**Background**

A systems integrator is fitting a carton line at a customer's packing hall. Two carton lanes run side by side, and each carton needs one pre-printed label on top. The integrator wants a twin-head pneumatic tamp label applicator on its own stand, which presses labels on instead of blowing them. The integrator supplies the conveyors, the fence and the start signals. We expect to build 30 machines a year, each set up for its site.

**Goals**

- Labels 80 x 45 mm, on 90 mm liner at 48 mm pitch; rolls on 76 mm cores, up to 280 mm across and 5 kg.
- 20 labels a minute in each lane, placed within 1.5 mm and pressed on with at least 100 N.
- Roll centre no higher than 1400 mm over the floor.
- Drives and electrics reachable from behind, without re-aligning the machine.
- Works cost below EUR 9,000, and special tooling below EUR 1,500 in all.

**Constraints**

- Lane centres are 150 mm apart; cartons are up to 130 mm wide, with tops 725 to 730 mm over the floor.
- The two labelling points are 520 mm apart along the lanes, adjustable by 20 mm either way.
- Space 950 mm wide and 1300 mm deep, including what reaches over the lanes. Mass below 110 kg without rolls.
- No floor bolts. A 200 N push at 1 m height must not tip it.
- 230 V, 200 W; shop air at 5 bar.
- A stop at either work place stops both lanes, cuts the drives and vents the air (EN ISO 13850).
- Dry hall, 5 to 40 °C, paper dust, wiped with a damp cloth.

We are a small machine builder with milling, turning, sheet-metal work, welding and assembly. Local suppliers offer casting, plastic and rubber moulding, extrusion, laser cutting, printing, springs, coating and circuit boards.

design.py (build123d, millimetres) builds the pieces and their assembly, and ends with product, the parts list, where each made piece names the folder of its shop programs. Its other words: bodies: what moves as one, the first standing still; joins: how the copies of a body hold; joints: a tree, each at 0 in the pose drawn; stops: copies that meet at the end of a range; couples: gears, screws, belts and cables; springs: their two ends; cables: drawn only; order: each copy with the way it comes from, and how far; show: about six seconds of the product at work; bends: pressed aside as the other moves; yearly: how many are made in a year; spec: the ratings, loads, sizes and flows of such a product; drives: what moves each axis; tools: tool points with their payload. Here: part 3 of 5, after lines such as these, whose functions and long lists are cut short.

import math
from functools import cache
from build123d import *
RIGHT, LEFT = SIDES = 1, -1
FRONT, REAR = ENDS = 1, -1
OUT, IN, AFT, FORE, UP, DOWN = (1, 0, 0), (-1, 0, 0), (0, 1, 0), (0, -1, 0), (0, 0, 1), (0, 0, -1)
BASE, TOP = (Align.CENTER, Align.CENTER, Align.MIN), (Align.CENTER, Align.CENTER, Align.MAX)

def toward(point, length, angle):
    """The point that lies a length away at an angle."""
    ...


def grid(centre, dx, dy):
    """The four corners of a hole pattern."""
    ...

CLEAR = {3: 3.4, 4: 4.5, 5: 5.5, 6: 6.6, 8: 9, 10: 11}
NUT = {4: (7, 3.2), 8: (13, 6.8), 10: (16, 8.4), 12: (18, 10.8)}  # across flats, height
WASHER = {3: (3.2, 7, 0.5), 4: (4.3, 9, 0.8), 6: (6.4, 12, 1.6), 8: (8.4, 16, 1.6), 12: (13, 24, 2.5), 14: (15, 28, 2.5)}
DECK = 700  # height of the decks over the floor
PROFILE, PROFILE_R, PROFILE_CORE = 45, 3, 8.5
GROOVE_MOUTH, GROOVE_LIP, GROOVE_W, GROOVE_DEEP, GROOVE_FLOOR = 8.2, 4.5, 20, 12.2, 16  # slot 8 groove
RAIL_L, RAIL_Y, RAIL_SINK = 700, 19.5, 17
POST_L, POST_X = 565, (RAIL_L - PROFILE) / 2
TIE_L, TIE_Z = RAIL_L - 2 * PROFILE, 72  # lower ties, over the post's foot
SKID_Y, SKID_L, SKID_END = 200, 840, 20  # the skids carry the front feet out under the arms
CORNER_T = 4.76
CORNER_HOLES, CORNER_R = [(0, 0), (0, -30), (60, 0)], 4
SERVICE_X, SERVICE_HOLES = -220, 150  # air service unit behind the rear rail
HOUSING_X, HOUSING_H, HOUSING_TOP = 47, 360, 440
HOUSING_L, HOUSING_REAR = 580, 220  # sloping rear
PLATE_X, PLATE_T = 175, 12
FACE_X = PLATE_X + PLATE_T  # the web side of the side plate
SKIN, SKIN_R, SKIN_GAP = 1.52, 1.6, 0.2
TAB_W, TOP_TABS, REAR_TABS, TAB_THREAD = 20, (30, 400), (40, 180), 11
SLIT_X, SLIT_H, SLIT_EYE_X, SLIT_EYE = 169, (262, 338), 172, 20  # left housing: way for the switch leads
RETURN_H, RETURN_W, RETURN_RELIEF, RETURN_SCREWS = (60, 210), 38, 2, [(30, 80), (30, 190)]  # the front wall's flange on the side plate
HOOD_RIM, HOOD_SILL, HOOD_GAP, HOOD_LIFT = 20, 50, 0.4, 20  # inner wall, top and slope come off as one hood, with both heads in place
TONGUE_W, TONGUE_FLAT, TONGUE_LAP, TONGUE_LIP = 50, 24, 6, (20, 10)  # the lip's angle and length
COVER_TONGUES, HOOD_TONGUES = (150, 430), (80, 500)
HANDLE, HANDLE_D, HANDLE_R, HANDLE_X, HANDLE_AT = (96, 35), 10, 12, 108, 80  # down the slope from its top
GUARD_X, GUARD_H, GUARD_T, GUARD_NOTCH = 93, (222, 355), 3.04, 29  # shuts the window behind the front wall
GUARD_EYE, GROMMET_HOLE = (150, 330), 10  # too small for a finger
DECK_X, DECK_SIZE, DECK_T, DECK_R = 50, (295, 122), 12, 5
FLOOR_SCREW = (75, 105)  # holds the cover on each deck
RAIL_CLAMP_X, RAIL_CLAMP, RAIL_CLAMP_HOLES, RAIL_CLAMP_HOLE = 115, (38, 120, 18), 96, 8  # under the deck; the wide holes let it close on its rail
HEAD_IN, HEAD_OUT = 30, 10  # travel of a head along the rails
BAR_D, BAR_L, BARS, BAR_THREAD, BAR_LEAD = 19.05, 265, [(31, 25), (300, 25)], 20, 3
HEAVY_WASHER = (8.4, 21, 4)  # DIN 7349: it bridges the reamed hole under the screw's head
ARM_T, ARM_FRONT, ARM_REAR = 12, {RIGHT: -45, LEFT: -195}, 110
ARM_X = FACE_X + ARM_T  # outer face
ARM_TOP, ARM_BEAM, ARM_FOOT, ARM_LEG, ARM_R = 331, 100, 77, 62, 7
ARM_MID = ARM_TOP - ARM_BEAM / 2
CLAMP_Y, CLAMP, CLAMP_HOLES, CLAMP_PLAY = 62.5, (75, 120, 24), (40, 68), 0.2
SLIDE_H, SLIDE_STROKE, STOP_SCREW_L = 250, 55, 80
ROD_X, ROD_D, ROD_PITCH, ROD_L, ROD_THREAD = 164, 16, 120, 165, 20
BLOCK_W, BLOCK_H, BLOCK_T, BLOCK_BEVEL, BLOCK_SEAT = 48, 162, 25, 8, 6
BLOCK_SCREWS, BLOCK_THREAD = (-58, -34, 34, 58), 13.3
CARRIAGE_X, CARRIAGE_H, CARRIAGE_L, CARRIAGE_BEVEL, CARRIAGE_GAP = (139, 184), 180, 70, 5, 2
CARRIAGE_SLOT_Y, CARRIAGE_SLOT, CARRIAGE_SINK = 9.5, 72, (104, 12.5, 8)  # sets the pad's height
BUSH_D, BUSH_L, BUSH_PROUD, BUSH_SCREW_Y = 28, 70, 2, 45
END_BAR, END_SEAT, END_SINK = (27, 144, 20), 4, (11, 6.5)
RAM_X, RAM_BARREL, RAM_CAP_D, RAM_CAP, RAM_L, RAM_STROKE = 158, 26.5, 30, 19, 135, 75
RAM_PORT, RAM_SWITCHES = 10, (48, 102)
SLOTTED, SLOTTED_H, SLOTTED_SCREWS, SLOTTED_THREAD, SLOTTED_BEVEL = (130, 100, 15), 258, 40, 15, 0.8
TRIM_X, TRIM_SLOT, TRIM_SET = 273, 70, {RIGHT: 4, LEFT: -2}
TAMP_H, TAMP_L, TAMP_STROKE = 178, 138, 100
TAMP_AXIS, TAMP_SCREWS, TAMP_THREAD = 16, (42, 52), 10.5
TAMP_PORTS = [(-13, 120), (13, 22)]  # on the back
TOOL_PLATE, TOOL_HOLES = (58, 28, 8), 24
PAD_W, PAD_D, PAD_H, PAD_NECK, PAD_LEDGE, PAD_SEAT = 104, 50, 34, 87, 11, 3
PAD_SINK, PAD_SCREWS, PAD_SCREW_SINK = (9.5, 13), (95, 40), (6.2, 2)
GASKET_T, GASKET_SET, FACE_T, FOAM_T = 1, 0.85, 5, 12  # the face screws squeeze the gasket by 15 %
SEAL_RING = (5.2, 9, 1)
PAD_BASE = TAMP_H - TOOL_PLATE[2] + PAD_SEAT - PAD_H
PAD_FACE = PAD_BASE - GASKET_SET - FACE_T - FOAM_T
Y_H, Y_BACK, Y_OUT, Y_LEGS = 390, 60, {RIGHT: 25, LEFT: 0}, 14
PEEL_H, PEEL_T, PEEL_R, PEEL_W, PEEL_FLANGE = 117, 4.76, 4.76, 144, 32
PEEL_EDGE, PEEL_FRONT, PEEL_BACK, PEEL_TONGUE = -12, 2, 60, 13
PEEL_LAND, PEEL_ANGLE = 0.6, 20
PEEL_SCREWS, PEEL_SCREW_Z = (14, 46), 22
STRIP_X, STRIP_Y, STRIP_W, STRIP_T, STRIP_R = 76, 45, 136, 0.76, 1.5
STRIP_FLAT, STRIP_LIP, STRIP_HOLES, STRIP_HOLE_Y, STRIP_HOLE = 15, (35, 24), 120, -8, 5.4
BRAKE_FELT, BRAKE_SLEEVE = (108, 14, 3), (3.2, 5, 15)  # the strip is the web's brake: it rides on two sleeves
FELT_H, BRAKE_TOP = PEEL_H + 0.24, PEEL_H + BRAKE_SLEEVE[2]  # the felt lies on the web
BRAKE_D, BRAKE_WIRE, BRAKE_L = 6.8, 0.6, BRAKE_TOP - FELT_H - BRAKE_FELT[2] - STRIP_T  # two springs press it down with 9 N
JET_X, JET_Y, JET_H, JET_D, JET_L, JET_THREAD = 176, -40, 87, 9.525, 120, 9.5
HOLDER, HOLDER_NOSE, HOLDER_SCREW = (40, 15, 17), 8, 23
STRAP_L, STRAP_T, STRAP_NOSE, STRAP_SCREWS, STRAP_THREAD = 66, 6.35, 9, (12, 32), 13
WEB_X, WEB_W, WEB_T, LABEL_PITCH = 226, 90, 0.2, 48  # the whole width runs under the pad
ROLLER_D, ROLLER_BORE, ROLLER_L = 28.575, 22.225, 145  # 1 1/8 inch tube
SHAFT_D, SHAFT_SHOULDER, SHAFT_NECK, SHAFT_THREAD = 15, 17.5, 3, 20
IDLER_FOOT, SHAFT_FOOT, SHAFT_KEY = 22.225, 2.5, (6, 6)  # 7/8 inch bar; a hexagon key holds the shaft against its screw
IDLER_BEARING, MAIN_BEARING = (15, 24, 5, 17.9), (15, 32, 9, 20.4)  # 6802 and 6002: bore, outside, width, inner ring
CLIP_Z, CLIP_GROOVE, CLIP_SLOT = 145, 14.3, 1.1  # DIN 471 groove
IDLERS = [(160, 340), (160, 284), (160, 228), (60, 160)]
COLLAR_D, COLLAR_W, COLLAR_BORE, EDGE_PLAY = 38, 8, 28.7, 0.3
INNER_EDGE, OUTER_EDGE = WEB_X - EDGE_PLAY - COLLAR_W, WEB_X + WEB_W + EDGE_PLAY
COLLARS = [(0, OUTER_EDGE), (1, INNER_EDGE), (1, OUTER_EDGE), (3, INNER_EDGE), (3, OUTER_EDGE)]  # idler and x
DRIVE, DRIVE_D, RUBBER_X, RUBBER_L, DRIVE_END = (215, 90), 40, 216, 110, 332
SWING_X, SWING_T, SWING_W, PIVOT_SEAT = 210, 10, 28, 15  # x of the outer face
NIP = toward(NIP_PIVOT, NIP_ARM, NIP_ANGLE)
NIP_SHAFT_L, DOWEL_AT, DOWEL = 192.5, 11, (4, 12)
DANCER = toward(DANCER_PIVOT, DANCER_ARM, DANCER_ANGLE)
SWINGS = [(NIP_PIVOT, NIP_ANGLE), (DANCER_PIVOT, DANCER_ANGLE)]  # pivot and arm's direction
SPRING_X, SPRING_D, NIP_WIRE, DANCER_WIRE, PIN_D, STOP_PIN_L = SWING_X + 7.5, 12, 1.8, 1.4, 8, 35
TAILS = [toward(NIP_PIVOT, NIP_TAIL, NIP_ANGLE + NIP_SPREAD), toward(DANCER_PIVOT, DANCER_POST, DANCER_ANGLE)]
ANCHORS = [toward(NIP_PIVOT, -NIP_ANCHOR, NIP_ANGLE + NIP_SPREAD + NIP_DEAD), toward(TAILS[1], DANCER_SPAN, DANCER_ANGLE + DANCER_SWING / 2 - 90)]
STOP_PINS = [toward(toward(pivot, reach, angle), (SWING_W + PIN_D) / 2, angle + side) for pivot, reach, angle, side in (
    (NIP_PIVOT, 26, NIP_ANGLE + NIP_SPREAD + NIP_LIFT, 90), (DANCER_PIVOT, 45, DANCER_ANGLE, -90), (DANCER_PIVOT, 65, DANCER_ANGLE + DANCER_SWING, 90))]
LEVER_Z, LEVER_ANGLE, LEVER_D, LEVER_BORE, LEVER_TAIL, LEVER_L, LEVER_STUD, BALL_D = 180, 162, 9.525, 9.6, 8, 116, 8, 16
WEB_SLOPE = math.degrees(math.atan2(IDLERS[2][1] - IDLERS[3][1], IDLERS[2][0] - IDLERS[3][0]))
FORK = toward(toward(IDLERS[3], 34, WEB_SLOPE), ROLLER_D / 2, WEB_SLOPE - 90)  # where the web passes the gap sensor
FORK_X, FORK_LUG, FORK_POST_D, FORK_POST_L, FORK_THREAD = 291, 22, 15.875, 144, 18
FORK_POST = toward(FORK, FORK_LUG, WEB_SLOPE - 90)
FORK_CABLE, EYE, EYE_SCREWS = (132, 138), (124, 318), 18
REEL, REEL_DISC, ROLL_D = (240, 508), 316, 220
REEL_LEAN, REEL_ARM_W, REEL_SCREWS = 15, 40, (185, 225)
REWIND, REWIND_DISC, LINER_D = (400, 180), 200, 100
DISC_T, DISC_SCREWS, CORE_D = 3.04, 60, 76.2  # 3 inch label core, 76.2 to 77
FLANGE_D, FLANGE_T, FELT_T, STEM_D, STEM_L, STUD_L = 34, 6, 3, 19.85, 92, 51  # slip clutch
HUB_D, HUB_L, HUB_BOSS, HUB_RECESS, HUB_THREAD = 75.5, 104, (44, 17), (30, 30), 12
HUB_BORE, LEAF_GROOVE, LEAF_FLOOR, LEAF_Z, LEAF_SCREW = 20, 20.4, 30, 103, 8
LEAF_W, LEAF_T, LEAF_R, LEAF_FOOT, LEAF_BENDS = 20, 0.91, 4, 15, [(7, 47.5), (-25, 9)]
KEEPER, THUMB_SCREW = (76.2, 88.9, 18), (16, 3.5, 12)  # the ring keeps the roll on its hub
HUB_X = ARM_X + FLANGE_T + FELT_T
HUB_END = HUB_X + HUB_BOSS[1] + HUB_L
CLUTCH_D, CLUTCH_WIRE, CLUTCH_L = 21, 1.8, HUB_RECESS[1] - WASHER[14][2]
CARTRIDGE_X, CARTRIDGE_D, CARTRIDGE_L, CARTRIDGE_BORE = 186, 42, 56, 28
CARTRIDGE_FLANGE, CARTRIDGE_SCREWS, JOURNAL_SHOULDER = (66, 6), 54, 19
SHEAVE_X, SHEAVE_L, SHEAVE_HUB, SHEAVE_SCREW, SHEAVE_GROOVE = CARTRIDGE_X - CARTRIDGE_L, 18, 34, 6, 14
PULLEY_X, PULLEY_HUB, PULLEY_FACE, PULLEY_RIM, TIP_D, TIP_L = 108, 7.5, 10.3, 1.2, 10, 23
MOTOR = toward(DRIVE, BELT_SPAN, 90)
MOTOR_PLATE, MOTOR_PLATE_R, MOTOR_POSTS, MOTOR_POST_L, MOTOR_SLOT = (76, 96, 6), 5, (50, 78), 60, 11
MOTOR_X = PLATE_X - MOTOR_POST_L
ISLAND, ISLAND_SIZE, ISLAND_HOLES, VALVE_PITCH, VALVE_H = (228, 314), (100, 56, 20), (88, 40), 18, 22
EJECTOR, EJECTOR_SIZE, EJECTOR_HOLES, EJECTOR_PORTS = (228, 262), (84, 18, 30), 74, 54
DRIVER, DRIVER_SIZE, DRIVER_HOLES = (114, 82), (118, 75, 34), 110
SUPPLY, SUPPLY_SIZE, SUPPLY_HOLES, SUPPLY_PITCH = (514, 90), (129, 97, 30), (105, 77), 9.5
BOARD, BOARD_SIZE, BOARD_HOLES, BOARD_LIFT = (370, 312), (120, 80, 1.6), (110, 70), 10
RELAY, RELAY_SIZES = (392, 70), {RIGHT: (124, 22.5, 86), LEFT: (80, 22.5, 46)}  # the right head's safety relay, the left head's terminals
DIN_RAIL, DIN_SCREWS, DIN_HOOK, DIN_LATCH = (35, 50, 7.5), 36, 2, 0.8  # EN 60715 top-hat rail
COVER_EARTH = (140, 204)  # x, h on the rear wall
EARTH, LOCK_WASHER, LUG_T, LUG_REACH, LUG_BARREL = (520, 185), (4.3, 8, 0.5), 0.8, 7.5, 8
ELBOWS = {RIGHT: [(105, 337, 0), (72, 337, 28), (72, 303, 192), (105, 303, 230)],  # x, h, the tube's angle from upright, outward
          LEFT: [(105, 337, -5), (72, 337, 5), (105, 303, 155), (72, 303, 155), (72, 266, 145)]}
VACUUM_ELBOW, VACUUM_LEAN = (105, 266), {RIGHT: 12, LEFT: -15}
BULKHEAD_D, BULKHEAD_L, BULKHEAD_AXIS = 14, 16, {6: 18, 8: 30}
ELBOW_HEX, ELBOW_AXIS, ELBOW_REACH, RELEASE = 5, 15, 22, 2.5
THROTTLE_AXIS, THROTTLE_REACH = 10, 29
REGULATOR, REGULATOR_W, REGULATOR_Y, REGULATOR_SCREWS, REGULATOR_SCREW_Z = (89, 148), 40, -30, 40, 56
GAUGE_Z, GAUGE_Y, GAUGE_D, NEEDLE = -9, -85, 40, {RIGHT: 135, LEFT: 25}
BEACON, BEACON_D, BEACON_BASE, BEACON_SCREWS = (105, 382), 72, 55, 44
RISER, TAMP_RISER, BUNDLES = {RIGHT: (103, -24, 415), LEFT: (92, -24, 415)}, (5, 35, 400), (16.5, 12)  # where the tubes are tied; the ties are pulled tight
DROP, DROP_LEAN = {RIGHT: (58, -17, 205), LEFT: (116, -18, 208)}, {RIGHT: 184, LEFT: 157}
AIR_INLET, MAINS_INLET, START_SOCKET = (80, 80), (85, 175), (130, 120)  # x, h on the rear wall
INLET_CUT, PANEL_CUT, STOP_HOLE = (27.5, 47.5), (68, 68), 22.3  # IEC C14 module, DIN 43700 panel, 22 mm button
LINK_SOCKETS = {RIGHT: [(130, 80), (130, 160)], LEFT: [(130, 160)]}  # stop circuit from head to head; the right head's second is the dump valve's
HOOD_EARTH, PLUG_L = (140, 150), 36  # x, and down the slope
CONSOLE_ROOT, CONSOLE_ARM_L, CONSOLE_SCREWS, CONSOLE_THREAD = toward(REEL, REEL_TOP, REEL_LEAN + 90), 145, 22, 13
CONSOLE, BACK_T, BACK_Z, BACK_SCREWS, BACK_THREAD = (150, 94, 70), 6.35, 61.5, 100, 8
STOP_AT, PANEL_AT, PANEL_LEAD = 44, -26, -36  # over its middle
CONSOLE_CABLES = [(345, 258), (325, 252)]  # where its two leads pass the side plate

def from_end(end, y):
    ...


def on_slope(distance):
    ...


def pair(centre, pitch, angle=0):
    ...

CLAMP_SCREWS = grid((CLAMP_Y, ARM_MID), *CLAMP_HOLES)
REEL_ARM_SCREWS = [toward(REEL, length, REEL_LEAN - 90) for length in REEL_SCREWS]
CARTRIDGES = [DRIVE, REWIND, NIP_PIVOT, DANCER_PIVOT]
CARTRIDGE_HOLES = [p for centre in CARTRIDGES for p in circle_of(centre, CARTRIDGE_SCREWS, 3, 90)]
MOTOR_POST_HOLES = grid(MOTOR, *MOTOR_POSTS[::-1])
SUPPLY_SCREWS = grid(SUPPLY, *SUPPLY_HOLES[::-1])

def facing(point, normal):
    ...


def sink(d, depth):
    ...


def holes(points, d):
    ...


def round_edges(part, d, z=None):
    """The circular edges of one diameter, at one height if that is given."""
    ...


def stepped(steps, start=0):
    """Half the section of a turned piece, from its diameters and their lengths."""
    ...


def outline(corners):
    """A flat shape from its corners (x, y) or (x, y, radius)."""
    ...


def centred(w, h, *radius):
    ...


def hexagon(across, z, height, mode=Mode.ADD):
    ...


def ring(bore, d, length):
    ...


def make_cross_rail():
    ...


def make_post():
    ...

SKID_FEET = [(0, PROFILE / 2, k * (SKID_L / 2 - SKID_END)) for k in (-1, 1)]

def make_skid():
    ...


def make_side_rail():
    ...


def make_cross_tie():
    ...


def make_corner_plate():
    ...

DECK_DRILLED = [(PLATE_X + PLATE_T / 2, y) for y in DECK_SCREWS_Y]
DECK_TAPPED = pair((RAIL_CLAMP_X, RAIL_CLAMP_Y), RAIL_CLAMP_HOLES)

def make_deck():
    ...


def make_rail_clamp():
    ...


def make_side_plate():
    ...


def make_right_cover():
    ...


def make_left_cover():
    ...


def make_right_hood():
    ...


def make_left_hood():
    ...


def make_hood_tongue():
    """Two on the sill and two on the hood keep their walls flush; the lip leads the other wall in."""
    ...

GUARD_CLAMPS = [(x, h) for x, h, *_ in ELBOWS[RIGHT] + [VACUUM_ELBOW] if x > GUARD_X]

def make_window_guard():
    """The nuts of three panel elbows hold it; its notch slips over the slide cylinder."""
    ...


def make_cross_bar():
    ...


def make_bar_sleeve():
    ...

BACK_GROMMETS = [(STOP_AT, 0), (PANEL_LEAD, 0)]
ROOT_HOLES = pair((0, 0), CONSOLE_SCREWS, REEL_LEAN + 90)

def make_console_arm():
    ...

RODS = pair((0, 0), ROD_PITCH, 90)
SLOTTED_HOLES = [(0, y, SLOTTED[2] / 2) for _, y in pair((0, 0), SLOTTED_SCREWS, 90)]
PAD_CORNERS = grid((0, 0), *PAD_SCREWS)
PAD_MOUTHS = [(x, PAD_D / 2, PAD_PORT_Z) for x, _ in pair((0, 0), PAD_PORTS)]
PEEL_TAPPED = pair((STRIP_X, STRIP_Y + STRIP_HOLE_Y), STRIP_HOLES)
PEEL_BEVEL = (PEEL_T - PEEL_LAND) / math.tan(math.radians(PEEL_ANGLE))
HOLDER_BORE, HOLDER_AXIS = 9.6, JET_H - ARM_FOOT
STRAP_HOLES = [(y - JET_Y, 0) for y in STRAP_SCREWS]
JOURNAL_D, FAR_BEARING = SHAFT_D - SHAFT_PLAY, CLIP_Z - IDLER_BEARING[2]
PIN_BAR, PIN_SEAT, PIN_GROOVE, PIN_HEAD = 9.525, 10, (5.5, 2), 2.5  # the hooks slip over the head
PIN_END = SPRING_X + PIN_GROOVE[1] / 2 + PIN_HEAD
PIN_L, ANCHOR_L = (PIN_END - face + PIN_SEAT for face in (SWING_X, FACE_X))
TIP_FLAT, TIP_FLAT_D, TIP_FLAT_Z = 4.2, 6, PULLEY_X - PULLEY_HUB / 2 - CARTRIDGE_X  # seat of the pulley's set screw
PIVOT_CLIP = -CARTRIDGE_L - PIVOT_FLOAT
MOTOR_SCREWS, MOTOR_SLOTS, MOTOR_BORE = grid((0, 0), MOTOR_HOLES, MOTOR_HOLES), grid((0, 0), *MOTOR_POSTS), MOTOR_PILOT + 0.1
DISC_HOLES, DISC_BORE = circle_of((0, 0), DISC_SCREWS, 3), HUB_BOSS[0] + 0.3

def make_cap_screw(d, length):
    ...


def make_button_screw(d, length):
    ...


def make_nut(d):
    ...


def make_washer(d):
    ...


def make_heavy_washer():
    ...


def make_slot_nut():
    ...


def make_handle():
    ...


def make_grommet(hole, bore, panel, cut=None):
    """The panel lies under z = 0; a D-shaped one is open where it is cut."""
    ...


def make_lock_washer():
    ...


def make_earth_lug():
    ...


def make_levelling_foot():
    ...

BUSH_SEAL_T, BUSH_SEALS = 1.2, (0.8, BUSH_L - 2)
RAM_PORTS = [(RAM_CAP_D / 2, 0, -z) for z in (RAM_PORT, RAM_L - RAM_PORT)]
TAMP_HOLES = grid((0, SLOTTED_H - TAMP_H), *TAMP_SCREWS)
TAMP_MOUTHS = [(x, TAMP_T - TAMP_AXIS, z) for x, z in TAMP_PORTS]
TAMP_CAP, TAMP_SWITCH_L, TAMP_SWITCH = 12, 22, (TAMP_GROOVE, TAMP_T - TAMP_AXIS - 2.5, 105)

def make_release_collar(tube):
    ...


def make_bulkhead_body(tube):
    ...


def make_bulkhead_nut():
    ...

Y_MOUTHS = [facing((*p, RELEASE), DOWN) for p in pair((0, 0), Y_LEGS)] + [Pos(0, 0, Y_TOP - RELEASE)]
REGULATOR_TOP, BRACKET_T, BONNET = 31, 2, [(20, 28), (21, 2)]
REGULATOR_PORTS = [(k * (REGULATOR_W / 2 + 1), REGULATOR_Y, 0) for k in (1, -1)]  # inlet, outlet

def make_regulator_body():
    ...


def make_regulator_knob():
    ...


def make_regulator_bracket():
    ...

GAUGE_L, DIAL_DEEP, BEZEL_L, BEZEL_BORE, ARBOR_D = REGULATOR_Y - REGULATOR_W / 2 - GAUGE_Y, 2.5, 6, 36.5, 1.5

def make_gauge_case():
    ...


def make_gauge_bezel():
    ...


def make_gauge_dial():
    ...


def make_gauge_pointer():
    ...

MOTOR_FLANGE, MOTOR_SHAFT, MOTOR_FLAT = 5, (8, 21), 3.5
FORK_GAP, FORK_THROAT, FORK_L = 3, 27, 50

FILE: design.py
def make_beacon_base():
    with BuildPart() as base:
        revolve(stepped([(BEACON_D - 8, 5), (BEACON_D, BEACON_BASE - 5)]))
        fillet(round_edges(base, BEACON_D), 2)
        with Locations(*[facing((*p, 0), DOWN) for p in pair((0, 0), BEACON_SCREWS, 90)]):
            sink(4, 11)
    return base.part


def make_beacon_lens():
    with BuildPart() as lens:
        revolve(stepped([(BEACON_D - 6, 60)], BEACON_BASE))
        fillet(lens.edges().group_by(Axis.Z)[-1], 12)
    return lens.part


def panel_unit(cut, depth):
    """A unit that snaps into a rectangular cut-out of a sheet."""
    with BuildPart() as unit:
        extrude(outline(centred(cut[0] + 4, cut[1] + 4, 2)), amount=3)
        extrude(outline(centred(cut[0] - 0.4, cut[1] - 0.4, 2)), amount=-depth)
        for k in (-1, 1):
            barb = [(k * (cut[0] / 2 - 0.5), -SKIN - 0.05), (k * (cut[0] / 2 + 0.6), -SKIN - 0.05), (k * (cut[0] / 2 - 0.5), -SKIN - 7)]
            extrude(Plane.XZ * outline(barb), amount=4, both=True)
    return unit.part


INLET_DEEP, PANEL_DEEP, STOP_DEEP, SOCKET_DEEP = 26, 28, 45, 16


def make_mains_inlet():
    with BuildPart() as inlet:
        add(panel_unit(INLET_CUT, INLET_DEEP))
        with Locations((0, -12, 3)):
            Box(23, 17, 17, align=TOP, mode=Mode.SUBTRACT)
            with Locations((-7, -2, -17), (7, -2, -17), (0, 2, -17)):
                Box(2, 4, 14, align=BASE)
        with Locations((0, 14, 3)):
            Box(19, 12, 3, align=BASE)  # rocker
    return inlet.part


def make_operator_panel():
    with BuildPart() as panel:
        add(panel_unit(PANEL_CUT, PANEL_DEEP))
        with Locations((0, 10, 3)):
            Box(56, 32, 1, mode=Mode.SUBTRACT)  # display
        with Locations((0, -22, 3)):
            with GridLocations(15, 1, 4, 1):
                Cylinder(5, 1.5, align=BASE)  # keys
    return panel.part


def make_stop_body():
    with BuildPart() as body:
        revolve(stepped([(20, STOP_DEEP - 13), (22, 13), (29.5, 11)], -STOP_DEEP))
    return body.part


def make_stop_head():
    with BuildPart() as head:
        revolve(stepped([(20, 9), (40, 14)], 11))
        fillet(head.edges().group_by(Axis.Z)[-1], 7)
    return head.part


def make_panel_socket():
    with BuildPart() as socket:
        revolve(stepped([(16, SOCKET_DEEP), (14, 14)], -SOCKET_DEEP))
        hexagon(19, 0, 4)
        with Locations((0, 0, 14)):
            sink(12, 9)
    return socket.part


def make_link_plug():
    with BuildPart() as plug:
        revolve(stepped([(12, 8), (15, 10), (13, PLUG_L - 18), (9, 8)], -8))
        chamfer(round_edges(plug, 15) + round_edges(plug, 13, PLUG_L - 8), 0.4)
    return plug.part


SERVICE_AXIS, SERVICE_MODULE = 32, 42
SERVICE_INLET, SERVICE_OUTLETS = (-1.5 * SERVICE_MODULE, 0, SERVICE_AXIS), [(SERVICE_MODULE, y, SERVICE_AXIS + 20) for y in (-10, 10)]
DUMP_COIL = (SERVICE_MODULE, 40, SERVICE_AXIS + 15)


def make_air_service_unit():
    """Filter regulator, shut-off and dump valve in a row. Without current the dump valve shuts the supply and vents both heads."""
    with BuildPart() as unit:
        extrude(outline(centred(SERVICE_HOLES + 22, 40, 3)), amount=CORNER_T)
        holes(pair((0, 0), SERVICE_HOLES), CLEAR[8])
        Box(3 * SERVICE_MODULE, 40, SERVICE_AXIS + 20, align=BASE)
        for k, d, length, way in ((-1, 36, 85, FORE), (-1, 30, 55, AFT), (0, 24, 48, AFT), (1, 16, 58, FORE)):  # bowl, regulator knob, shut-off knob, silencer
            with Locations(facing((k * SERVICE_MODULE, 0, SERVICE_AXIS), way)):
                Cylinder(d / 2, length, align=BASE)
        with Locations(DUMP_COIL):
            Box(22, 40, 30, align=TOP)
        with Locations(*SERVICE_OUTLETS, facing(SERVICE_INLET, IN)):
            sink(8.2, 14)
    return unit.part


# The label stock

IDLER_SENSES = (-1, 1, -1, -1)


def web_wheels(s):
    """What the web runs round, in order: centre, and radius, negative where it runs clockwise."""
    front, air = ARM_FRONT[s], WEB_T / 2 + 0.02
    roller = ROLLER_D / 2 + air
    idlers = [(centre, sense * roller) for centre, sense in zip(IDLERS, IDLER_SENSES)]
    return [(REEL, ROLL_D / 2 + air), *idlers[:2], (DANCER, -roller), *idlers[2:],
            ((front + STRIP_Y, FELT_H + 1), -1 - air), ((front + PEEL_EDGE + PEEL_LAND / 2, PEEL_H - PEEL_LAND / 2), PEEL_LAND),
            ((front + PEEL_EDGE + PEEL_BEVEL, PEEL_H - PEEL_T + 1), 1.3), (DRIVE, 3 * air - DRIVE_D / 2), (NIP, roller), (REWIND, -LINER_D / 2 - air)]


def web_face(wheels, shift):
    """The edges of one face of the web, and its two ends."""
    runs = []
    for (a, ra), (b, rb) in zip(wheels, wheels[1:]):
        heading = math.degrees(math.atan2(b[1] - a[1], b[0] - a[0]) - math.asin((rb - ra) / math.dist(a, b)))
        runs.append((toward(a, ra + shift, heading - 90), toward(b, rb + shift, heading - 90), heading))
    edges = [Edge.make_line(a, b) for a, b, _ in runs]
    edges += [Edge.make_tangent_arc(before[1], toward((0, 0), 1, before[2]), after[0]) for before, after in zip(runs, runs[1:])]
    return edges, runs[0][0], runs[-1][1]


def web(s):
    (one, *one_ends), (other, *other_ends) = (web_face(web_wheels(s), k * WEB_T / 2) for k in (-1, 1))
    with BuildPart() as band:
        with BuildSketch():
            make_face(one + other + [Edge.make_line(a, b) for a, b in zip(one_ends, other_ends)])
        extrude(amount=WEB_W / 2, both=True)
    return band.part


def make_right_web():
    return web(RIGHT)


def make_left_web():
    return web(LEFT)


def make_roll(d):
    return ring(CORE_D, d, WEB_W)


# Where the copies stand

def sided(s, v):
    return Vector(s * v[0], v[1], v[2])


def spot(s, x, y, h, axis, across=None):
    """A place on head s: the piece's z along axis, its x along across."""
    return Plane((s * x, y, DECK + h), sided(s, across or (AFT if axis[0] else OUT)), sided(s, axis)).location


def heading(angle):
    return (0, *toward((0, 0), 1, angle))


def lean(angle):
    """A direction on the housing's front, from upright toward the outside."""
    return math.sin(math.radians(angle)), 0, math.cos(math.radians(angle))


def upright(s, x, point=(0, 0), angle=0):
    """The place of a plate that stands parallel to the side plate."""
    return Plane((s * x, point[0], DECK + point[1]), heading(angle), OUT).location


def on(place, point, axis=UP, across=None):
    """A place given in another piece's coordinates."""
    return place * Plane(point, across or (AFT if axis[0] else OUT), axis).location


def collars(fittings, axis, reach=ELBOW_REACH):
    return [on(place, (reach - RELEASE, 0, axis), OUT) for place in fittings]


POST_FOOT = DECK - DECK_T - PROFILE - POST_L
RAIL_Z, CORNER_Z = DECK - DECK_T - PROFILE / 2, POST_FOOT + POST_L - PROFILE / 2

RAIL_SCREW_X = RAIL_CLAMP_X - (HEAD_IN - HEAD_OUT) / 2


def stand_places():
    corners = [(s, end, s * POST_X, from_end(end, RAIL_Y)) for s in SIDES for end in ENDS]
    skin = POST_X + PROFILE / 2
    bolts = [(s, from_end(end, RAIL_Y + y), CORNER_Z + z - DECK, UP if y == 0 else AFT) for s, end, _, _ in corners for y, z in CORNER_HOLES]
    service = on(Location(), (SERVICE_X, HOUSING_L - RAIL_Y + PROFILE / 2, RAIL_Z), AFT, IN)
    service_holes = pair((0, 0), SERVICE_HOLES)
    feet = [(s * POST_X, SKID_Y + along) for s in SIDES for _, _, along in SKID_FEET]
    return {
        "Post": [Pos(x, y, POST_FOOT) for _, _, x, y in corners],
        "Skid": [on(Location(), (s * POST_X, SKID_Y, POST_FOOT - PROFILE / 2), AFT) for s in SIDES],
        "Skid screw": [on(Location(), (x, y, POST_FOOT - PROFILE + GROOVE_DEEP), DOWN) for _, _, x, y in corners],
        "Levelling foot": [Pos(x, y, 0) for x, y in feet],
        "Foot nut": [Pos(x, y, POST_FOOT - PROFILE - NUT[10][1]) for x, y in feet],
        "Cross rail": [on(Location(), (0, from_end(end, RAIL_Y), RAIL_Z), OUT) for end in ENDS],
        "Cross tie": [on(Location(), (-TIE_L / 2, from_end(end, RAIL_Y), POST_FOOT + TIE_Z), OUT) for end in ENDS],
        "Side rail": [on(Location(), (s * POST_X, RAIL_Y + PROFILE / 2, CORNER_Z), AFT) for s in SIDES],
        "Rail screw": [Pos(x, y, RAIL_Z + PROFILE / 2 - GROOVE_DEEP) for _, _, x, y in corners],
        "Tie screw": [spot(s, skin - GROOVE_DEEP, y, POST_FOOT + TIE_Z - DECK, OUT) for s, _, _, y in corners],
        "Corner plate": [Plane((s * (skin + CORNER_T / 2), y, CORNER_Z), (0, end, 0), (end, 0, 0)).location for s, end, _, y in corners],
        "Corner screw": [spot(s, skin + CORNER_T, y, h, OUT) for s, y, h, _ in bolts],
        "Corner nut": [spot(s, skin - GROOVE_LIP, y, h, OUT, along) for s, y, h, along in bolts],
        "Air service unit": [service],
        "Service screw": [on(service, (*p, CORNER_T)) for p in service_holes],
        "Service nut": [on(service, (*p, -GROOVE_LIP)) for p in service_holes],
    }


def housing_places(s):
    """Decks, side plate, cross bars, and the cover and the hood with all that they carry."""
    clamp_y = RAIL_Y + PROFILE / 2
    rail_spot = lambda end, y: spot(s, RAIL_SCREW_X, from_end(end, y), RAIL_Z - DECK, (0, end, 0))
    elbows = [spot(s, x, 0, h, FORE, lean(angle)) for x, h, angle in ELBOWS[s]]
    wide = [spot(s, VACUUM_ELBOW[0], 0, VACUUM_ELBOW[1], FORE, lean(VACUUM_LEAN[s])), spot(s, AIR_INLET[0], HOUSING_L, AIR_INLET[1], AFT, DOWN)]
    guarded = [spot(RIGHT, x, 0, h, FORE).position for x, h in GUARD_CLAMPS]
    behind = lambda place: on(place, (0, 0, -SKIN - GUARD_T * (place.position in guarded)), DOWN)
    slope = lambda x, down: spot(s, x, *on_slope(down), heading(45), heading(-45))
    handle = slope(HANDLE_X, HANDLE_AT)
    earths = [spot(s, COVER_EARTH[0], HOUSING_L - SKIN, COVER_EARTH[1], FORE, DOWN), behind(slope(*HOOD_EARTH))]
    window = ({"Window guard": [spot(s, 0, SKIN + GUARD_T, 0, FORE)], "Guard grommet": [spot(s, GUARD_EYE[0], SKIN, GUARD_EYE[1], FORE)]} if s == RIGHT
              else {"Cover grommet": [spot(s, SLIT_EYE_X, 0, SLIT_H[1], FORE)]})
    regulator = Pos(s * REGULATOR[0], 0, DECK + REGULATOR[1])
    gauge = on(regulator, (0, GAUGE_Y + DIAL_DEEP, GAUGE_Z), FORE)
    bracket = [(x, REGULATOR_SCREW_Z) for x, _ in pair((0, 0), REGULATOR_SCREWS)]
    beacon = spot(s, *BEACON, HOUSING_H, UP)
    start, *links = [spot(s, x, HOUSING_L, h, AFT) for x, h in [START_SOCKET] + LINK_SOCKETS[s]]
    clamped = [spot(s, x, from_end(end, y), -DECK_T - RAIL_CLAMP[0], DOWN) for end in ENDS for x, y in DECK_TAPPED]
    edge = PLATE_X + PLATE_T / 2
    return {
        "Deck": [spot(s, 0, from_end(end, 0), -DECK_T / 2, (0, 0, s * end)) for end in ENDS],
        "Deck screw": [spot(s, x, from_end(end, y), -DECK_T, DOWN) for end in ENDS for x, y in DECK_DRILLED],
        "Rail clamp": [spot(s, RAIL_CLAMP_X, from_end(end, clamp_y), -DECK_T - RAIL_CLAMP[0] / 2, (0, end, 0), UP) for end in ENDS],
        "Rail clamp washer": clamped, "Rail clamp screw": [on(p, (0, 0, WASHER[6][2])) for p in clamped],
        "Head nut": [rail_spot(end, clamp_y - GROOVE_LIP) for end in ENDS],
        "Head washer": [rail_spot(end, clamp_y + RAIL_CLAMP[2]) for end in ENDS],
        "Head screw": [rail_spot(end, clamp_y + RAIL_CLAMP[2] + WASHER[8][2]) for end in ENDS],
        "Side plate": [upright(s, edge)],
        "Bar sleeve" if s == RIGHT else "Cross bar": [spot(s, PLATE_X, *p, IN) for p in BARS],
        "Bar washer": [spot(s, FACE_X, *p, OUT) for p in BARS], "Bar screw": [spot(s, FACE_X + HEAVY_WASHER[2], *p, OUT) for p in BARS],
        handed(s, "cover"): [upright(s, HOUSING_X)], handed(s, "hood"): [upright(s, HOUSING_X)], **window,
        "Hood tongue": [spot(s, HOUSING_X + SKIN, y, HOOD_SILL + k * TONGUE_LAP, OUT, (0, k * s, 0)) for k, row in ((1, COVER_TONGUES), (-1, HOOD_TONGUES)) for y in row],
        "Hood handle": [handle], "Handle screw": [on(handle, (*p, -SKIN), DOWN) for p in pair((0, 0), HANDLE[0])],
        "Hood screw": [spot(s, edge, y, HOUSING_H, UP) for y in TOP_TABS],
        "Bonding screw": [on(p, (0, 0, -SKIN), DOWN) for p in earths], "Bonding washer": earths, "Bonding lug": [on(p, (0, 0, LOCK_WASHER[2])) for p in earths],
        "Bonding nut": [on(p, (0, 0, LOCK_WASHER[2] + LUG_T)) for p in earths],
        "Cover screw": [spot(s, edge, HOUSING_L, h, AFT) for h in REAR_TABS] + [spot(s, PLATE_X - SKIN, *p, IN) for p in RETURN_SCREWS],
        "Floor screw": [spot(s, FLOOR_SCREW[0], from_end(end, FLOOR_SCREW[1]), SKIN, UP) for end in ENDS],
        "Panel elbow": elbows, "Panel elbow collar": collars(elbows, BULKHEAD_AXIS[6]), "Panel elbow nut": [behind(p) for p in elbows],
        "Large elbow": wide, "Large elbow collar": collars(wide, BULKHEAD_AXIS[8]), "Large elbow nut": [behind(p) for p in wide],
        "Regulator": [regulator], "Regulator bracket": [regulator], "Regulator knob": [on(regulator, (0, REGULATOR_Y, 0))],
        "Gauge case": [gauge], "Gauge bezel": [gauge], "Gauge dial": [gauge], "Gauge pointer": [gauge * Rot(0, 0, 90 + NEEDLE[s])],
        "Regulator washer": [on(regulator, (x, -BRACKET_T, z), FORE) for x, z in bracket],
        "Regulator screw": [on(regulator, (x, -BRACKET_T - WASHER[4][2], z), FORE) for x, z in bracket],
        "Regulator nut": [on(regulator, (x, SKIN, z), AFT) for x, z in bracket],
        "Beacon base": [beacon], "Beacon lens": [beacon],
        "Beacon screw": [on(beacon, (*p, -SKIN), DOWN) for p in pair((0, 0), BEACON_SCREWS, 90)],
        "Start socket": [start], "Link socket": links, "Socket nut": [behind(p) for p in [start] + links], "Link plug": [on(p, (0, 0, 14)) for p in links],
        "Mains inlet": [Plane((s * MAINS_INLET[0], HOUSING_L, DECK + MAINS_INLET[1]), IN, AFT).location],
    }


def console_places(s):
    x, (y, h) = FACE_X - ARM_T / 2, CONSOLE_ROOT
    box = spot(s, x, y - CONSOLE_ARM_L - BACK_T - BACK_Z, h, AFT, UP)
    stop = on(box, (STOP_AT, 0, 0), DOWN)
    return {
        "Console arm": [upright(s, x, CONSOLE_ROOT)], "Console arm screw": [spot(s, FACE_X - ARM_T, y + dy, h + dh, IN) for dy, dh in ROOT_HOLES],
        "Console back": [on(box, (0, 0, BACK_Z))], "Console back screw": [on(box, (*p, BACK_Z), DOWN) for p in pair((0, 0), CONSOLE_SCREWS)],
        "Console grommet": [on(box, (*p, BACK_Z + BACK_T)) for p in BACK_GROMMETS],
        "Console": [box], "Console screw": [on(box, (u, v, BACK_Z + BACK_T / 2), (0, v, 0)) for u, v in grid((0, 0), BACK_SCREWS, CONSOLE[1])],
        "Stop button": [stop], "Stop button head": [stop], "Stop button nut": [on(stop, (0, 0, -SKIN), DOWN)],
        "Operator panel": [Plane(on(box, (PANEL_AT, 0, 0)).position, OUT, FORE).location],
    }


def relay_name(s):
    return "Safety relay" if s == RIGHT else "Terminal block"


def drive_places(s):
    """All that cover and hood hide."""
    inside = lambda point, lift=0, across=AFT: spot(s, PLATE_X - lift, *point, IN, across)
    housings = [spot(s, CARTRIDGE_X, *p, IN, UP) for p in CARTRIDGES]
    bearings = [on(p, (0, 0, z)) for p in housings for z in (0, CARTRIDGE_L - MAIN_BEARING[2])]
    sheaves = [spot(s, SHEAVE_X, *p, IN, DOWN) for p in (DRIVE, REWIND)]
    motor = spot(s, MOTOR_X, *MOTOR, IN, UP)
    pulleys = [spot(s, PULLEY_X, *MOTOR, IN, UP), spot(s, PULLEY_X, *DRIVE, IN, DOWN)]
    island = inside(ISLAND)
    valves = [on(island, ((k - 1.5) * VALVE_PITCH, 0, ISLAND_SIZE[2]), UP, (s, 0, 0)) for k in range(4)]
    lugs = (AFT, FORE, DOWN, UP)
    return {
        "Bearing housing": housings, "Main bearing inner ring": bearings, "Main bearing outer ring": bearings,
        "Housing screw": [inside(p, CARTRIDGE_FLANGE[1]) for p in CARTRIDGE_HOLES],
        "Drive shaft": [spot(s, CARTRIDGE_X, *DRIVE, OUT, DOWN)], "Drive sleeve": [spot(s, RUBBER_X, *DRIVE, OUT)],
        "Rewind shaft": [spot(s, CARTRIDGE_X, *REWIND, OUT)],
        "Small sheave": sheaves[:1], "Large sheave": sheaves[1:],
        "Sheave screw": [on(p, (JOURNAL_D / 2 + 8, 0, SHEAVE_SCREW), OUT) for p in sheaves],
        "Round belt": [upright(s, SHEAVE_X - SHEAVE_GROOVE, DRIVE, math.degrees(math.atan2(REWIND[1] - DRIVE[1], REWIND[0] - DRIVE[0])))],
        "Motor": [motor], "Motor shaft": [motor], "Motor plate": [motor],
        "Motor screw": [on(motor, (*p, -MOTOR_FLANGE), DOWN) for p in MOTOR_SCREWS],
        "Motor post": [inside(p) for p in MOTOR_POST_HOLES],
        "Motor plate washer": [inside(p, MOTOR_POST_L + MOTOR_PLATE[2]) for p in MOTOR_POST_HOLES],
        "Motor plate screw": [inside(p, MOTOR_POST_L + MOTOR_PLATE[2] + WASHER[6][2]) for p in MOTOR_POST_HOLES],
        "Motor pulley": pulleys[:1], "Drive pulley": pulleys[1:],
        "Pulley screw": [on(p, (r + 6, 0, PULLEY_HUB / 2), OUT) for p, r in zip(pulleys, (MOTOR_FLAT, TIP_FLAT))],
        "Timing belt": [upright(s, PULLEY_X - PULLEY_HUB - PULLEY_RIM - PULLEY_FACE / 2, DRIVE, 90)],
        "Valve manifold": [island], "Cylinder valve": valves[:2], "Blow valve": valves[2:],
        "Manifold screw": [inside(p, ISLAND_SIZE[2]) for p in grid(ISLAND, *ISLAND_HOLES)],
        "Ejector": [inside(EJECTOR)], "Ejector screw": [inside(p, 6) for p in pair(EJECTOR, EJECTOR_HOLES)],
        "Stepper driver": [inside(DRIVER)], "Driver screw": [inside(p, 4) for p in pair(DRIVER, DRIVER_HOLES)],
        "Power supply": [inside(SUPPLY, across=UP)], "Supply screw": [spot(s, FACE_X, *p, OUT) for p in SUPPLY_SCREWS],
        "Control board": [inside(BOARD, BOARD_LIFT, (0, s, 0))],
        "DIN rail": [inside(RELAY)], "DIN rail screw": [inside(p, 1) for p in pair(RELAY, DIN_SCREWS, 90)], relay_name(s): [inside(RELAY, DIN_RAIL[2])],
        "Board post": [inside(p) for p in grid(BOARD, *BOARD_HOLES)],
        "Board screw": [inside(p, BOARD_LIFT + BOARD_SIZE[2]) for p in grid(BOARD, *BOARD_HOLES)],
        "Earth washer": [inside(EARTH)], "Earth lug": [inside(EARTH, LOCK_WASHER[2] + k * LUG_T, way) for k, way in enumerate(lugs)],
        "Earth screw": [inside(EARTH, LOCK_WASHER[2] + len(lugs) * LUG_T)],
    }


def web_places(s):
    """Rollers, reels and sensors on the web side. The rollers are the four idlers, the dancer's and the nip's; the reels the unwind and the rewind."""
    rollers = [spot(s, FACE_X, *p, OUT) for p in IDLERS] + [spot(s, SWING_X, *DANCER, OUT), spot(s, SWING_X, *NIP, OUT, heading(LEVER_ANGLE))]
    tubes = [on(p, (0, 0, SHAFT_NECK)) for p in rollers]
    bearings = [on(p, (0, 0, z)) for p in rollers for z in (SHAFT_NECK, FAR_BEARING)]
    washers = [on(p, (0, 0, -(PLATE_T if k < len(IDLERS) else SWING_T)), DOWN) for k, p in enumerate(rollers)]
    guides = [spot(s, x, *IDLERS[k], OUT, heading(215 if k < 3 else 90)) for k, x in COLLARS]
    lever = on(rollers[-1], (0, 0, LEVER_Z), OUT)
    pivots = [spot(s, CARTRIDGE_X, *pivot, OUT) for pivot, _ in SWINGS]
    arms = [upright(s, SWING_X - SWING_T / 2, pivot, angle) for pivot, angle in SWINGS]
    springs = [Plane((s * SPRING_X, a[0], DECK + a[1]), z_dir=(0, b[0] - a[0], b[1] - a[1])).location * Pos(0, 0, -PIN_GROOVE[0] / 2) for a, b in zip(ANCHORS, TAILS)]
    reels = lambda x: [spot(s, x, *p, OUT) for p in (REEL, REWIND)]
    discs = reels(HUB_X + HUB_BOSS[1] - DISC_T)
    leaves = [on(hub, (0, k * LEAF_FLOOR, LEAF_Z), (0, k, 0), (k, 0, 0)) for hub in reels(HUB_X) for k in (-1, 1)]
    fork = spot(s, FORK_X, *FORK, OUT, heading(WEB_SLOPE - 90))
    return {
        "Idler shaft": rollers[:-1], "Nip shaft": rollers[-1:], "Idler tube": tubes[:-1], "Nip tube": tubes[-1:],
        "Idler bearing inner ring": bearings, "Idler bearing outer ring": bearings,
        "Idler circlip": [on(p, (0, 0, CLIP_Z)) for p in rollers],
        "Idler washer": washers, "Idler screw": [on(p, (0, 0, HEAVY_WASHER[2])) for p in washers],
        "Guide collar": guides, "Collar screw": [on(p, (ROLLER_D / 2 + 5, 0, COLLAR_W / 2), OUT) for p in guides],
        "Swing arm": arms[:1], "Dancer arm": arms[1:], "Pivot shaft": pivots, "Pivot circlip": [on(p, (0, 0, PIVOT_CLIP), DOWN) for p in pivots],
        "Stop pin": [spot(s, PLATE_X, *p, OUT) for p in STOP_PINS],
        "Spring post": [spot(s, PIN_END - PIN_L, *p, OUT) for p in TAILS], "Spring anchor": [spot(s, PIN_END - ANCHOR_L, *p, OUT) for p in ANCHORS],
        "Nip spring": springs[:1], "Dancer spring": springs[1:],
        "Nip lever": [lever], "Ball knob": [on(lever, (0, 0, LEVER_L))], "Lever screw": [on(rollers[-1], (0, 0, LEVER_Z + LEVER_D / 2 + 6))],
        "Nip dowel": [on(rollers[-1], (-DOWEL_AT, 0, SHAFT_FOOT - DOWEL[1]))],
        "Sensor post": [spot(s, FACE_X, *FORK_POST, OUT)], "Gap sensor": [fork],
        "Sensor post screw": [spot(s, PLATE_X, *FORK_POST, IN)], "Gap sensor screw": [spot(s, FORK_X + FORK_L, *FORK_POST, OUT)],
        "Cable bush": [spot(s, FACE_X, *p, OUT) for p in [FORK_CABLE] + CONSOLE_CABLES],
        "Web end sensor": [spot(s, FACE_X, *EYE, OUT)], "Web end screw": [spot(s, PLATE_X, *p, IN) for p in pair(EYE, EYE_SCREWS, 90)],
        "Reel arm": [spot(s, FACE_X + ARM_T / 2, *REEL, OUT, heading(REEL_LEAN - 90))],
        "Reel arm screw": [spot(s, ARM_X, *p, OUT) for p in REEL_ARM_SCREWS],
        "Unwind spindle": reels(ARM_X)[:1], "Spindle screw": [spot(s, FACE_X, *REEL, IN)],
        "Felt washer": reels(HUB_X - FELT_T), "Reel hub": reels(HUB_X),
        "Core leaf": leaves, "Leaf screw": [on(p, (0, -LEAF_SCREW, LEAF_T)) for p in leaves],
        "Roll keeper": reels(OUTER_EDGE), "Thumb screw": [on(p, (HUB_D / 2 + THUMB_SCREW[2], 0, KEEPER[2] / 2), OUT) for p in reels(OUTER_EDGE)],
        "Unwind disc": discs[:1], "Rewind disc": discs[1:], "Disc screw": [on(p, (*q, 0), DOWN) for p in discs for q in DISC_HOLES],
        "Spring seat": reels(HUB_END - HUB_RECESS[1]), "Clutch spring": reels(HUB_END - CLUTCH_L),
        "Clutch washer": reels(HUB_END), "Clutch nut": reels(HUB_END + WASHER[12][2]),
        "Label roll": reels(WEB_X)[:1], "Liner roll": reels(WEB_X)[1:], handed(s, "web"): [upright(s, WEB_X + WEB_W / 2)],
    }


def carriage_y(s):
    return ARM_FRONT[s] - CARRIAGE_GAP - CARRIAGE_L


def slotted_y(s):
    return carriage_y(s) + CARRIAGE_SLOT_Y - SLOTTED[2] / 2


def tamp_axis(s):
    return s * (TRIM_X + TRIM_SET[s]), slotted_y(s) + SLOTTED[2] + TAMP_AXIS


def tamp_riser(s):
    """Where the tamp cylinder's tubes and lead are tied together."""
    x, y = tamp_axis(s)
    return s * (x + TAMP_PORTS[0][0] + TAMP_RISER[0]), y + TAMP_RISER[1], TAMP_RISER[2]

def applicator_places(s):
    """Arm, transfer slide, tamp unit, pad, peel plate and assist tube."""
    front = ARM_FRONT[s]
    block, carriage = spot(s, ROD_X, front, SLIDE_H, AFT), spot(s, ROD_X, carriage_y(s), SLIDE_H, AFT)
    rod_end = BLOCK_SEAT - ROD_L
    bar = on(block, (0, 0, rod_end + END_SEAT - END_BAR[2]))
    bushes = [on(carriage, (*p, -BUSH_PROUD)) for p in RODS]
    ram = spot(s, RAM_X, front + BLOCK_T, SLIDE_H, FORE, IN)
    tamp = Pos(*tamp_axis(s), DECK + TAMP_H)
    pad = Pos(*tamp_axis(s), DECK + PAD_BASE)
    outlets = [DOWN, AFT if s == RIGHT else DOWN]
    throttles = [spot(s, RAM_X - RAM_CAP_D / 2, front + BLOCK_T - p[2], SLIDE_H, IN, way) for p, way in zip(RAM_PORTS, outlets)] + [on(tamp, p, AFT, UP) for p in TAMP_MOUTHS]
    regulator = Pos(s * REGULATOR[0], 0, DECK + REGULATOR[1])
    elbows = [on(regulator, p, (p[0], 0, 0), DOWN) for p in REGULATOR_PORTS] + [on(pad, p, AFT, UP) for p in PAD_MOUTHS]
    washers = [on(tamp, (x, -TAMP_AXIS - SLOTTED[2], z), FORE) for x, z in TAMP_HOLES]
    sunk = [spot(s, CARRIAGE_X[0] + CARRIAGE_SINK[2], slotted_y(s) + z, SLOTTED_H + h, IN) for _, h, z in SLOTTED_HOLES]
    seals = [on(pad, (*p, PAD_SINK[1]), DOWN) for p in pair((0, 0), TOOL_HOLES)]
    vacuum_y = on(pad, (s * Y_OUT[s], Y_BACK, Y_H - PAD_BASE))
    strip = Pos(s * (ARM_X + STRIP_X), front + STRIP_Y, DECK + FELT_H + BRAKE_FELT[2])
    posts = lambda h: [spot(s, ARM_X + x, front + y, h, UP) for x, y in PEEL_TAPPED]
    holder = spot(s, FACE_X + ARM_T / 2, front + JET_Y, ARM_FOOT, UP, AFT)
    jet = spot(s, JET_X, front + JET_Y, JET_H, IN, heading(-45 if s == RIGHT else -30))
    return {
        handed(s, "arm"): [upright(s, FACE_X + ARM_T / 2)],
        "Arm clamp": [spot(s, FACE_X, CLAMP_Y, ARM_MID, OUT)], "Arm clamp screw": [spot(s, FACE_X + CLAMP[2], *p, OUT) for p in CLAMP_SCREWS],
        "Cylinder block": [block],
        "Block washer": [spot(s, ARM_X, front + BLOCK_T / 2, SLIDE_H + h, OUT) for h in BLOCK_SCREWS],
        "Block screw": [spot(s, ARM_X + WASHER[8][2], front + BLOCK_T / 2, SLIDE_H + h, OUT) for h in BLOCK_SCREWS],
        "Slide rod": [on(block, (*p, rod_end)) for p in RODS], "Rod screw": [on(block, (*p, BLOCK_T)) for p in RODS],
        "End bar": [bar], "End bar screw": [on(bar, (*p, END_SINK[1]), DOWN) for p in RODS],
        "Stop screw": [on(carriage, (0, 0, -SLIDE_STROKE - STOP_SCREW_L), DOWN)], "Stop nut": [on(bar, (0, 0, 0), DOWN)],
        "Carriage": [carriage], "Ball bush": bushes, "Bush seal": [on(p, (0, 0, z)) for p in bushes for z in BUSH_SEALS],
        "Bush screw": [on(carriage, (0, k * (ROD_PITCH / 2 + BUSH_D / 2 + 12), BUSH_SCREW_Y), (0, k, 0)) for k in (-1, 1)],
        "Slide cylinder": [ram], "Slide piston": [ram], "Slide switch": [spot(s, RAM_X, front + BLOCK_T + y, SLIDE_H, FORE, UP) for y in RAM_SWITCHES],
        "Slotted plate": [spot(s, CARRIAGE_X[1], slotted_y(s), SLOTTED_H, AFT)],
        "Height washer": sunk, "Height screw": [on(p, (0, 0, WASHER[6][2])) for p in sunk],
        "Tamp cylinder": [tamp], "Tamp rods": [tamp], "Tamp switch": [on(tamp, TAMP_SWITCH)],
        "Trim washer": washers, "Trim screw": [on(p, (0, 0, WASHER[6][2])) for p in washers],
        "Throttle stud": throttles, "Throttle body": throttles, "Throttle collar": collars(throttles, THROTTLE_AXIS, THROTTLE_REACH),
        "Elbow stud": elbows, "Elbow body": elbows, "Elbow collar": collars(elbows, ELBOW_AXIS),
        "Pad body": [pad], "Pad sealing ring": seals, "Pad screw": [on(p, (0, 0, SEAL_RING[2])) for p in seals],
        "Pad gasket": [on(pad, (0, 0, -GASKET_SET))], "Face plate": [on(pad, (0, 0, -GASKET_SET - FACE_T))], "Pad foam": [on(pad, (0, 0, PAD_FACE - PAD_BASE))],
        "Face screw": [on(pad, (*p, PAD_LEDGE - PAD_SCREW_SINK[1])) for p in PAD_CORNERS],
        handed(s, "pad tubes"): [pad], "Vacuum Y": [vacuum_y], "Y collar": [vacuum_y * p for p in Y_MOUTHS[:2]], "Y stem collar": [vacuum_y * Y_MOUTHS[2]],
        handed(s, "peel plate"): [Pos(s * ARM_X, front, DECK + PEEL_H)],
        "Peel screw": [spot(s, ARM_X + PEEL_T, front + y, PEEL_H + PEEL_SCREW_Z, OUT) for y in PEEL_SCREWS],
        "Guide strip": [strip], "Brake felt": [on(strip, (0, STRIP_HOLE_Y, -BRAKE_FELT[2]))], "Brake sleeve": posts(PEEL_H), "Brake spring": posts(BRAKE_TOP - BRAKE_L),
        "Strip washer": posts(BRAKE_TOP), "Strip screw": posts(BRAKE_TOP + WASHER[3][2]),
        "Tube strap": [on(holder, (0, 0, -STRAP_T))], "Strap screw": [on(holder, (*p, -STRAP_T), DOWN) for p in STRAP_HOLES],
        "Tube holder": [holder], "Holder screw": [on(holder, (HOLDER_SCREW, 0, HOLDER[2]))],
        "Tube set screw": [on(holder, (0, 0, HOLDER_AXIS - JET_D / 2 - 5), DOWN)],
        "Assist tube": [spot(s, JET_X, front + JET_Y, JET_H, OUT, UP)], "Tube plug": [spot(s, JET_X + JET_L, front + JET_Y, JET_H, OUT)],
        "Riser tie": [spot(s, *RISER[s], UP, IN if s == RIGHT else OUT)],
        "Cable tie": [spot(s, *tamp_riser(s), UP), spot(s, *DROP[s], lean(DROP_LEAN[s]), lean(DROP_LEAN[s] + 90) if s == RIGHT else FORE)],
        "Jet elbow stud": [jet], "Jet elbow body": [jet], "Jet elbow collar": collars([jet], ELBOW_AXIS),
    }


def handed(s, name):
    return f"{'Right' if s == RIGHT else 'Left'} {name}"


STAND = 0
PLACES = {STAND: stand_places(), **{s: {**housing_places(s), **console_places(s), **drive_places(s), **web_places(s), **applicator_places(s)} for s in SIDES}}


def fitted(name, piece):
    """Every copy of a piece: the stand's, or the right head's and then the left head's."""
    return [place * piece for places in PLACES.values() for place in places.get(name, [])]


if __name__ == "__main__":
    assembly = Compound(children=[
        *fitted("Post", make_post()),  # Post
        *fitted("Skid", make_skid()),  # Skid
        *fitted("Skid screw", make_cap_screw(10, 55)),  # Skid screw
        *fitted("Levelling foot", make_levelling_foot()),  # Levelling foot
        *fitted("Foot nut", make_nut(10)),  # Foot nut
        *fitted("Cross rail", make_cross_rail()),  # Cross rail
        *fitted("Cross tie", make_cross_tie()),  # Cross tie
        *fitted("Side rail", make_side_rail()),  # Side rail
        *fitted("Rail screw", make_cap_screw(10, 55)),  # Rail screw
        *fitted("Tie screw", make_cap_screw(10, 55)),  # Tie screw
        *fitted("Corner plate", make_corner_plate()),  # Corner plate
        *fitted("Corner screw", make_cap_screw(8, 16)),  # Corner screw
        *fitted("Corner nut", make_slot_nut()),  # Corner nut
        *fitted("Air service unit", make_air_service_unit()),  # Air service unit
        *fitted("Service screw", make_cap_screw(8, 16)),  # Service screw
        *fitted("Service nut", make_slot_nut()),  # Service nut
        *fitted("Deck", make_deck()),  # Deck
        *fitted("Deck screw", make_cap_screw(6, 25)),  # Deck screw
        *fitted("Rail clamp", make_rail_clamp()),  # Rail clamp
        *fitted("Rail clamp washer", make_washer(6)),  # Rail clamp washer
        *fitted("Rail clamp screw", make_cap_screw(6, 50)),  # Rail clamp screw
        *fitted("Head nut", make_slot_nut()),  # Head nut
        *fitted("Head washer", make_washer(8)),  # Head washer
        *fitted("Head screw", make_cap_screw(8, 30)),  # Head screw
        *fitted("Side plate", make_side_plate()),  # Side plate
        *fitted("Bar sleeve", make_bar_sleeve()),  # Bar sleeve
        *fitted("Cross bar", make_cross_bar()),  # Cross bar
        *fitted("Bar washer", make_heavy_washer()),  # Bar washer
        *fitted("Bar screw", make_button_screw(8, 25)),  # Bar screw
        *fitted("Right cover", make_right_cover()),  # Right cover
        *fitted("Left cover", make_left_cover()),  # Left cover
        *fitted("Cover screw", make_button_screw(4, 10)),  # Cover screw
        *fitted("Floor screw", make_button_screw(4, 10)),  # Floor screw
        *fitted("Right hood", make_right_hood()),  # Right hood
        *fitted("Left hood", make_left_hood()),  # Left hood
        *fitted("Hood tongue", make_hood_tongue()),  # Hood tongue
        *fitted("Hood handle", make_handle()),  # Hood handle
        *fitted("Handle screw", make_cap_screw(4, 10)),  # Handle screw
        *fitted("Hood screw", make_button_screw(4, 10)),  # Hood screw
        *fitted("Window guard", make_window_guard()),  # Window guard
        *fitted("Guard grommet", make_grommet(GROMMET_HOLE, 6, GUARD_T)),  # Guard grommet
        *fitted("Cover grommet", make_grommet(SLIT_EYE, 15, SKIN, PLATE_X - SKIN_GAP - SLIT_EYE_X)),  # Cover grommet
        *fitted("Bonding screw", make_button_screw(4, 8)),  # Bonding screw
        *fitted("Bonding washer", make_lock_washer()),  # Bonding washer
        *fitted("Bonding lug", make_earth_lug()),  # Bonding lug
        *fitted("Bonding nut", make_nut(4)),  # Bonding nut
        *fitted("Panel elbow", make_bulkhead_body(6)),  # Panel elbow
        *fitted("Panel elbow collar", make_release_collar(6)),  # Panel elbow collar
        *fitted("Panel elbow nut", make_bulkhead_nut()),  # Panel elbow nut
        *fitted("Large elbow", make_bulkhead_body(8)),  # Large elbow
        *fitted("Large elbow collar", make_release_collar(8)),  # Large elbow collar
        *fitted("Large elbow nut", make_bulkhead_nut()),  # Large elbow nut
        *fitted("Regulator", make_regulator_body()),  # Regulator
        *fitted("Regulator bracket", make_regulator_bracket()),  # Regulator bracket
        *fitted("Regulator knob", make_regulator_knob()),  # Regulator knob
        *fitted("Gauge case", make_gauge_case()),  # Gauge case
        *fitted("Gauge bezel", make_gauge_bezel()),  # Gauge bezel
        *fitted("Gauge dial", make_gauge_dial()),  # Gauge dial
        *fitted("Gauge pointer", make_gauge_pointer()),  # Gauge pointer
        *fitted("Regulator washer", make_washer(4)),  # Regulator washer
        *fitted("Regulator screw", make_cap_screw(4, 10)),  # Regulator screw
        *fitted("Regulator nut", make_nut(4)),  # Regulator nut
        *fitted("Beacon base", make_beacon_base()),  # Beacon base
        *fitted("Beacon lens", make_beacon_lens()),  # Beacon lens
        *fitted("Beacon screw", make_cap_screw(4, 10)),  # Beacon screw
        *fitted("Console arm", make_console_arm()),  # Console arm
        *fitted("Console arm screw", make_cap_screw(6, 22)),  # Console arm screw
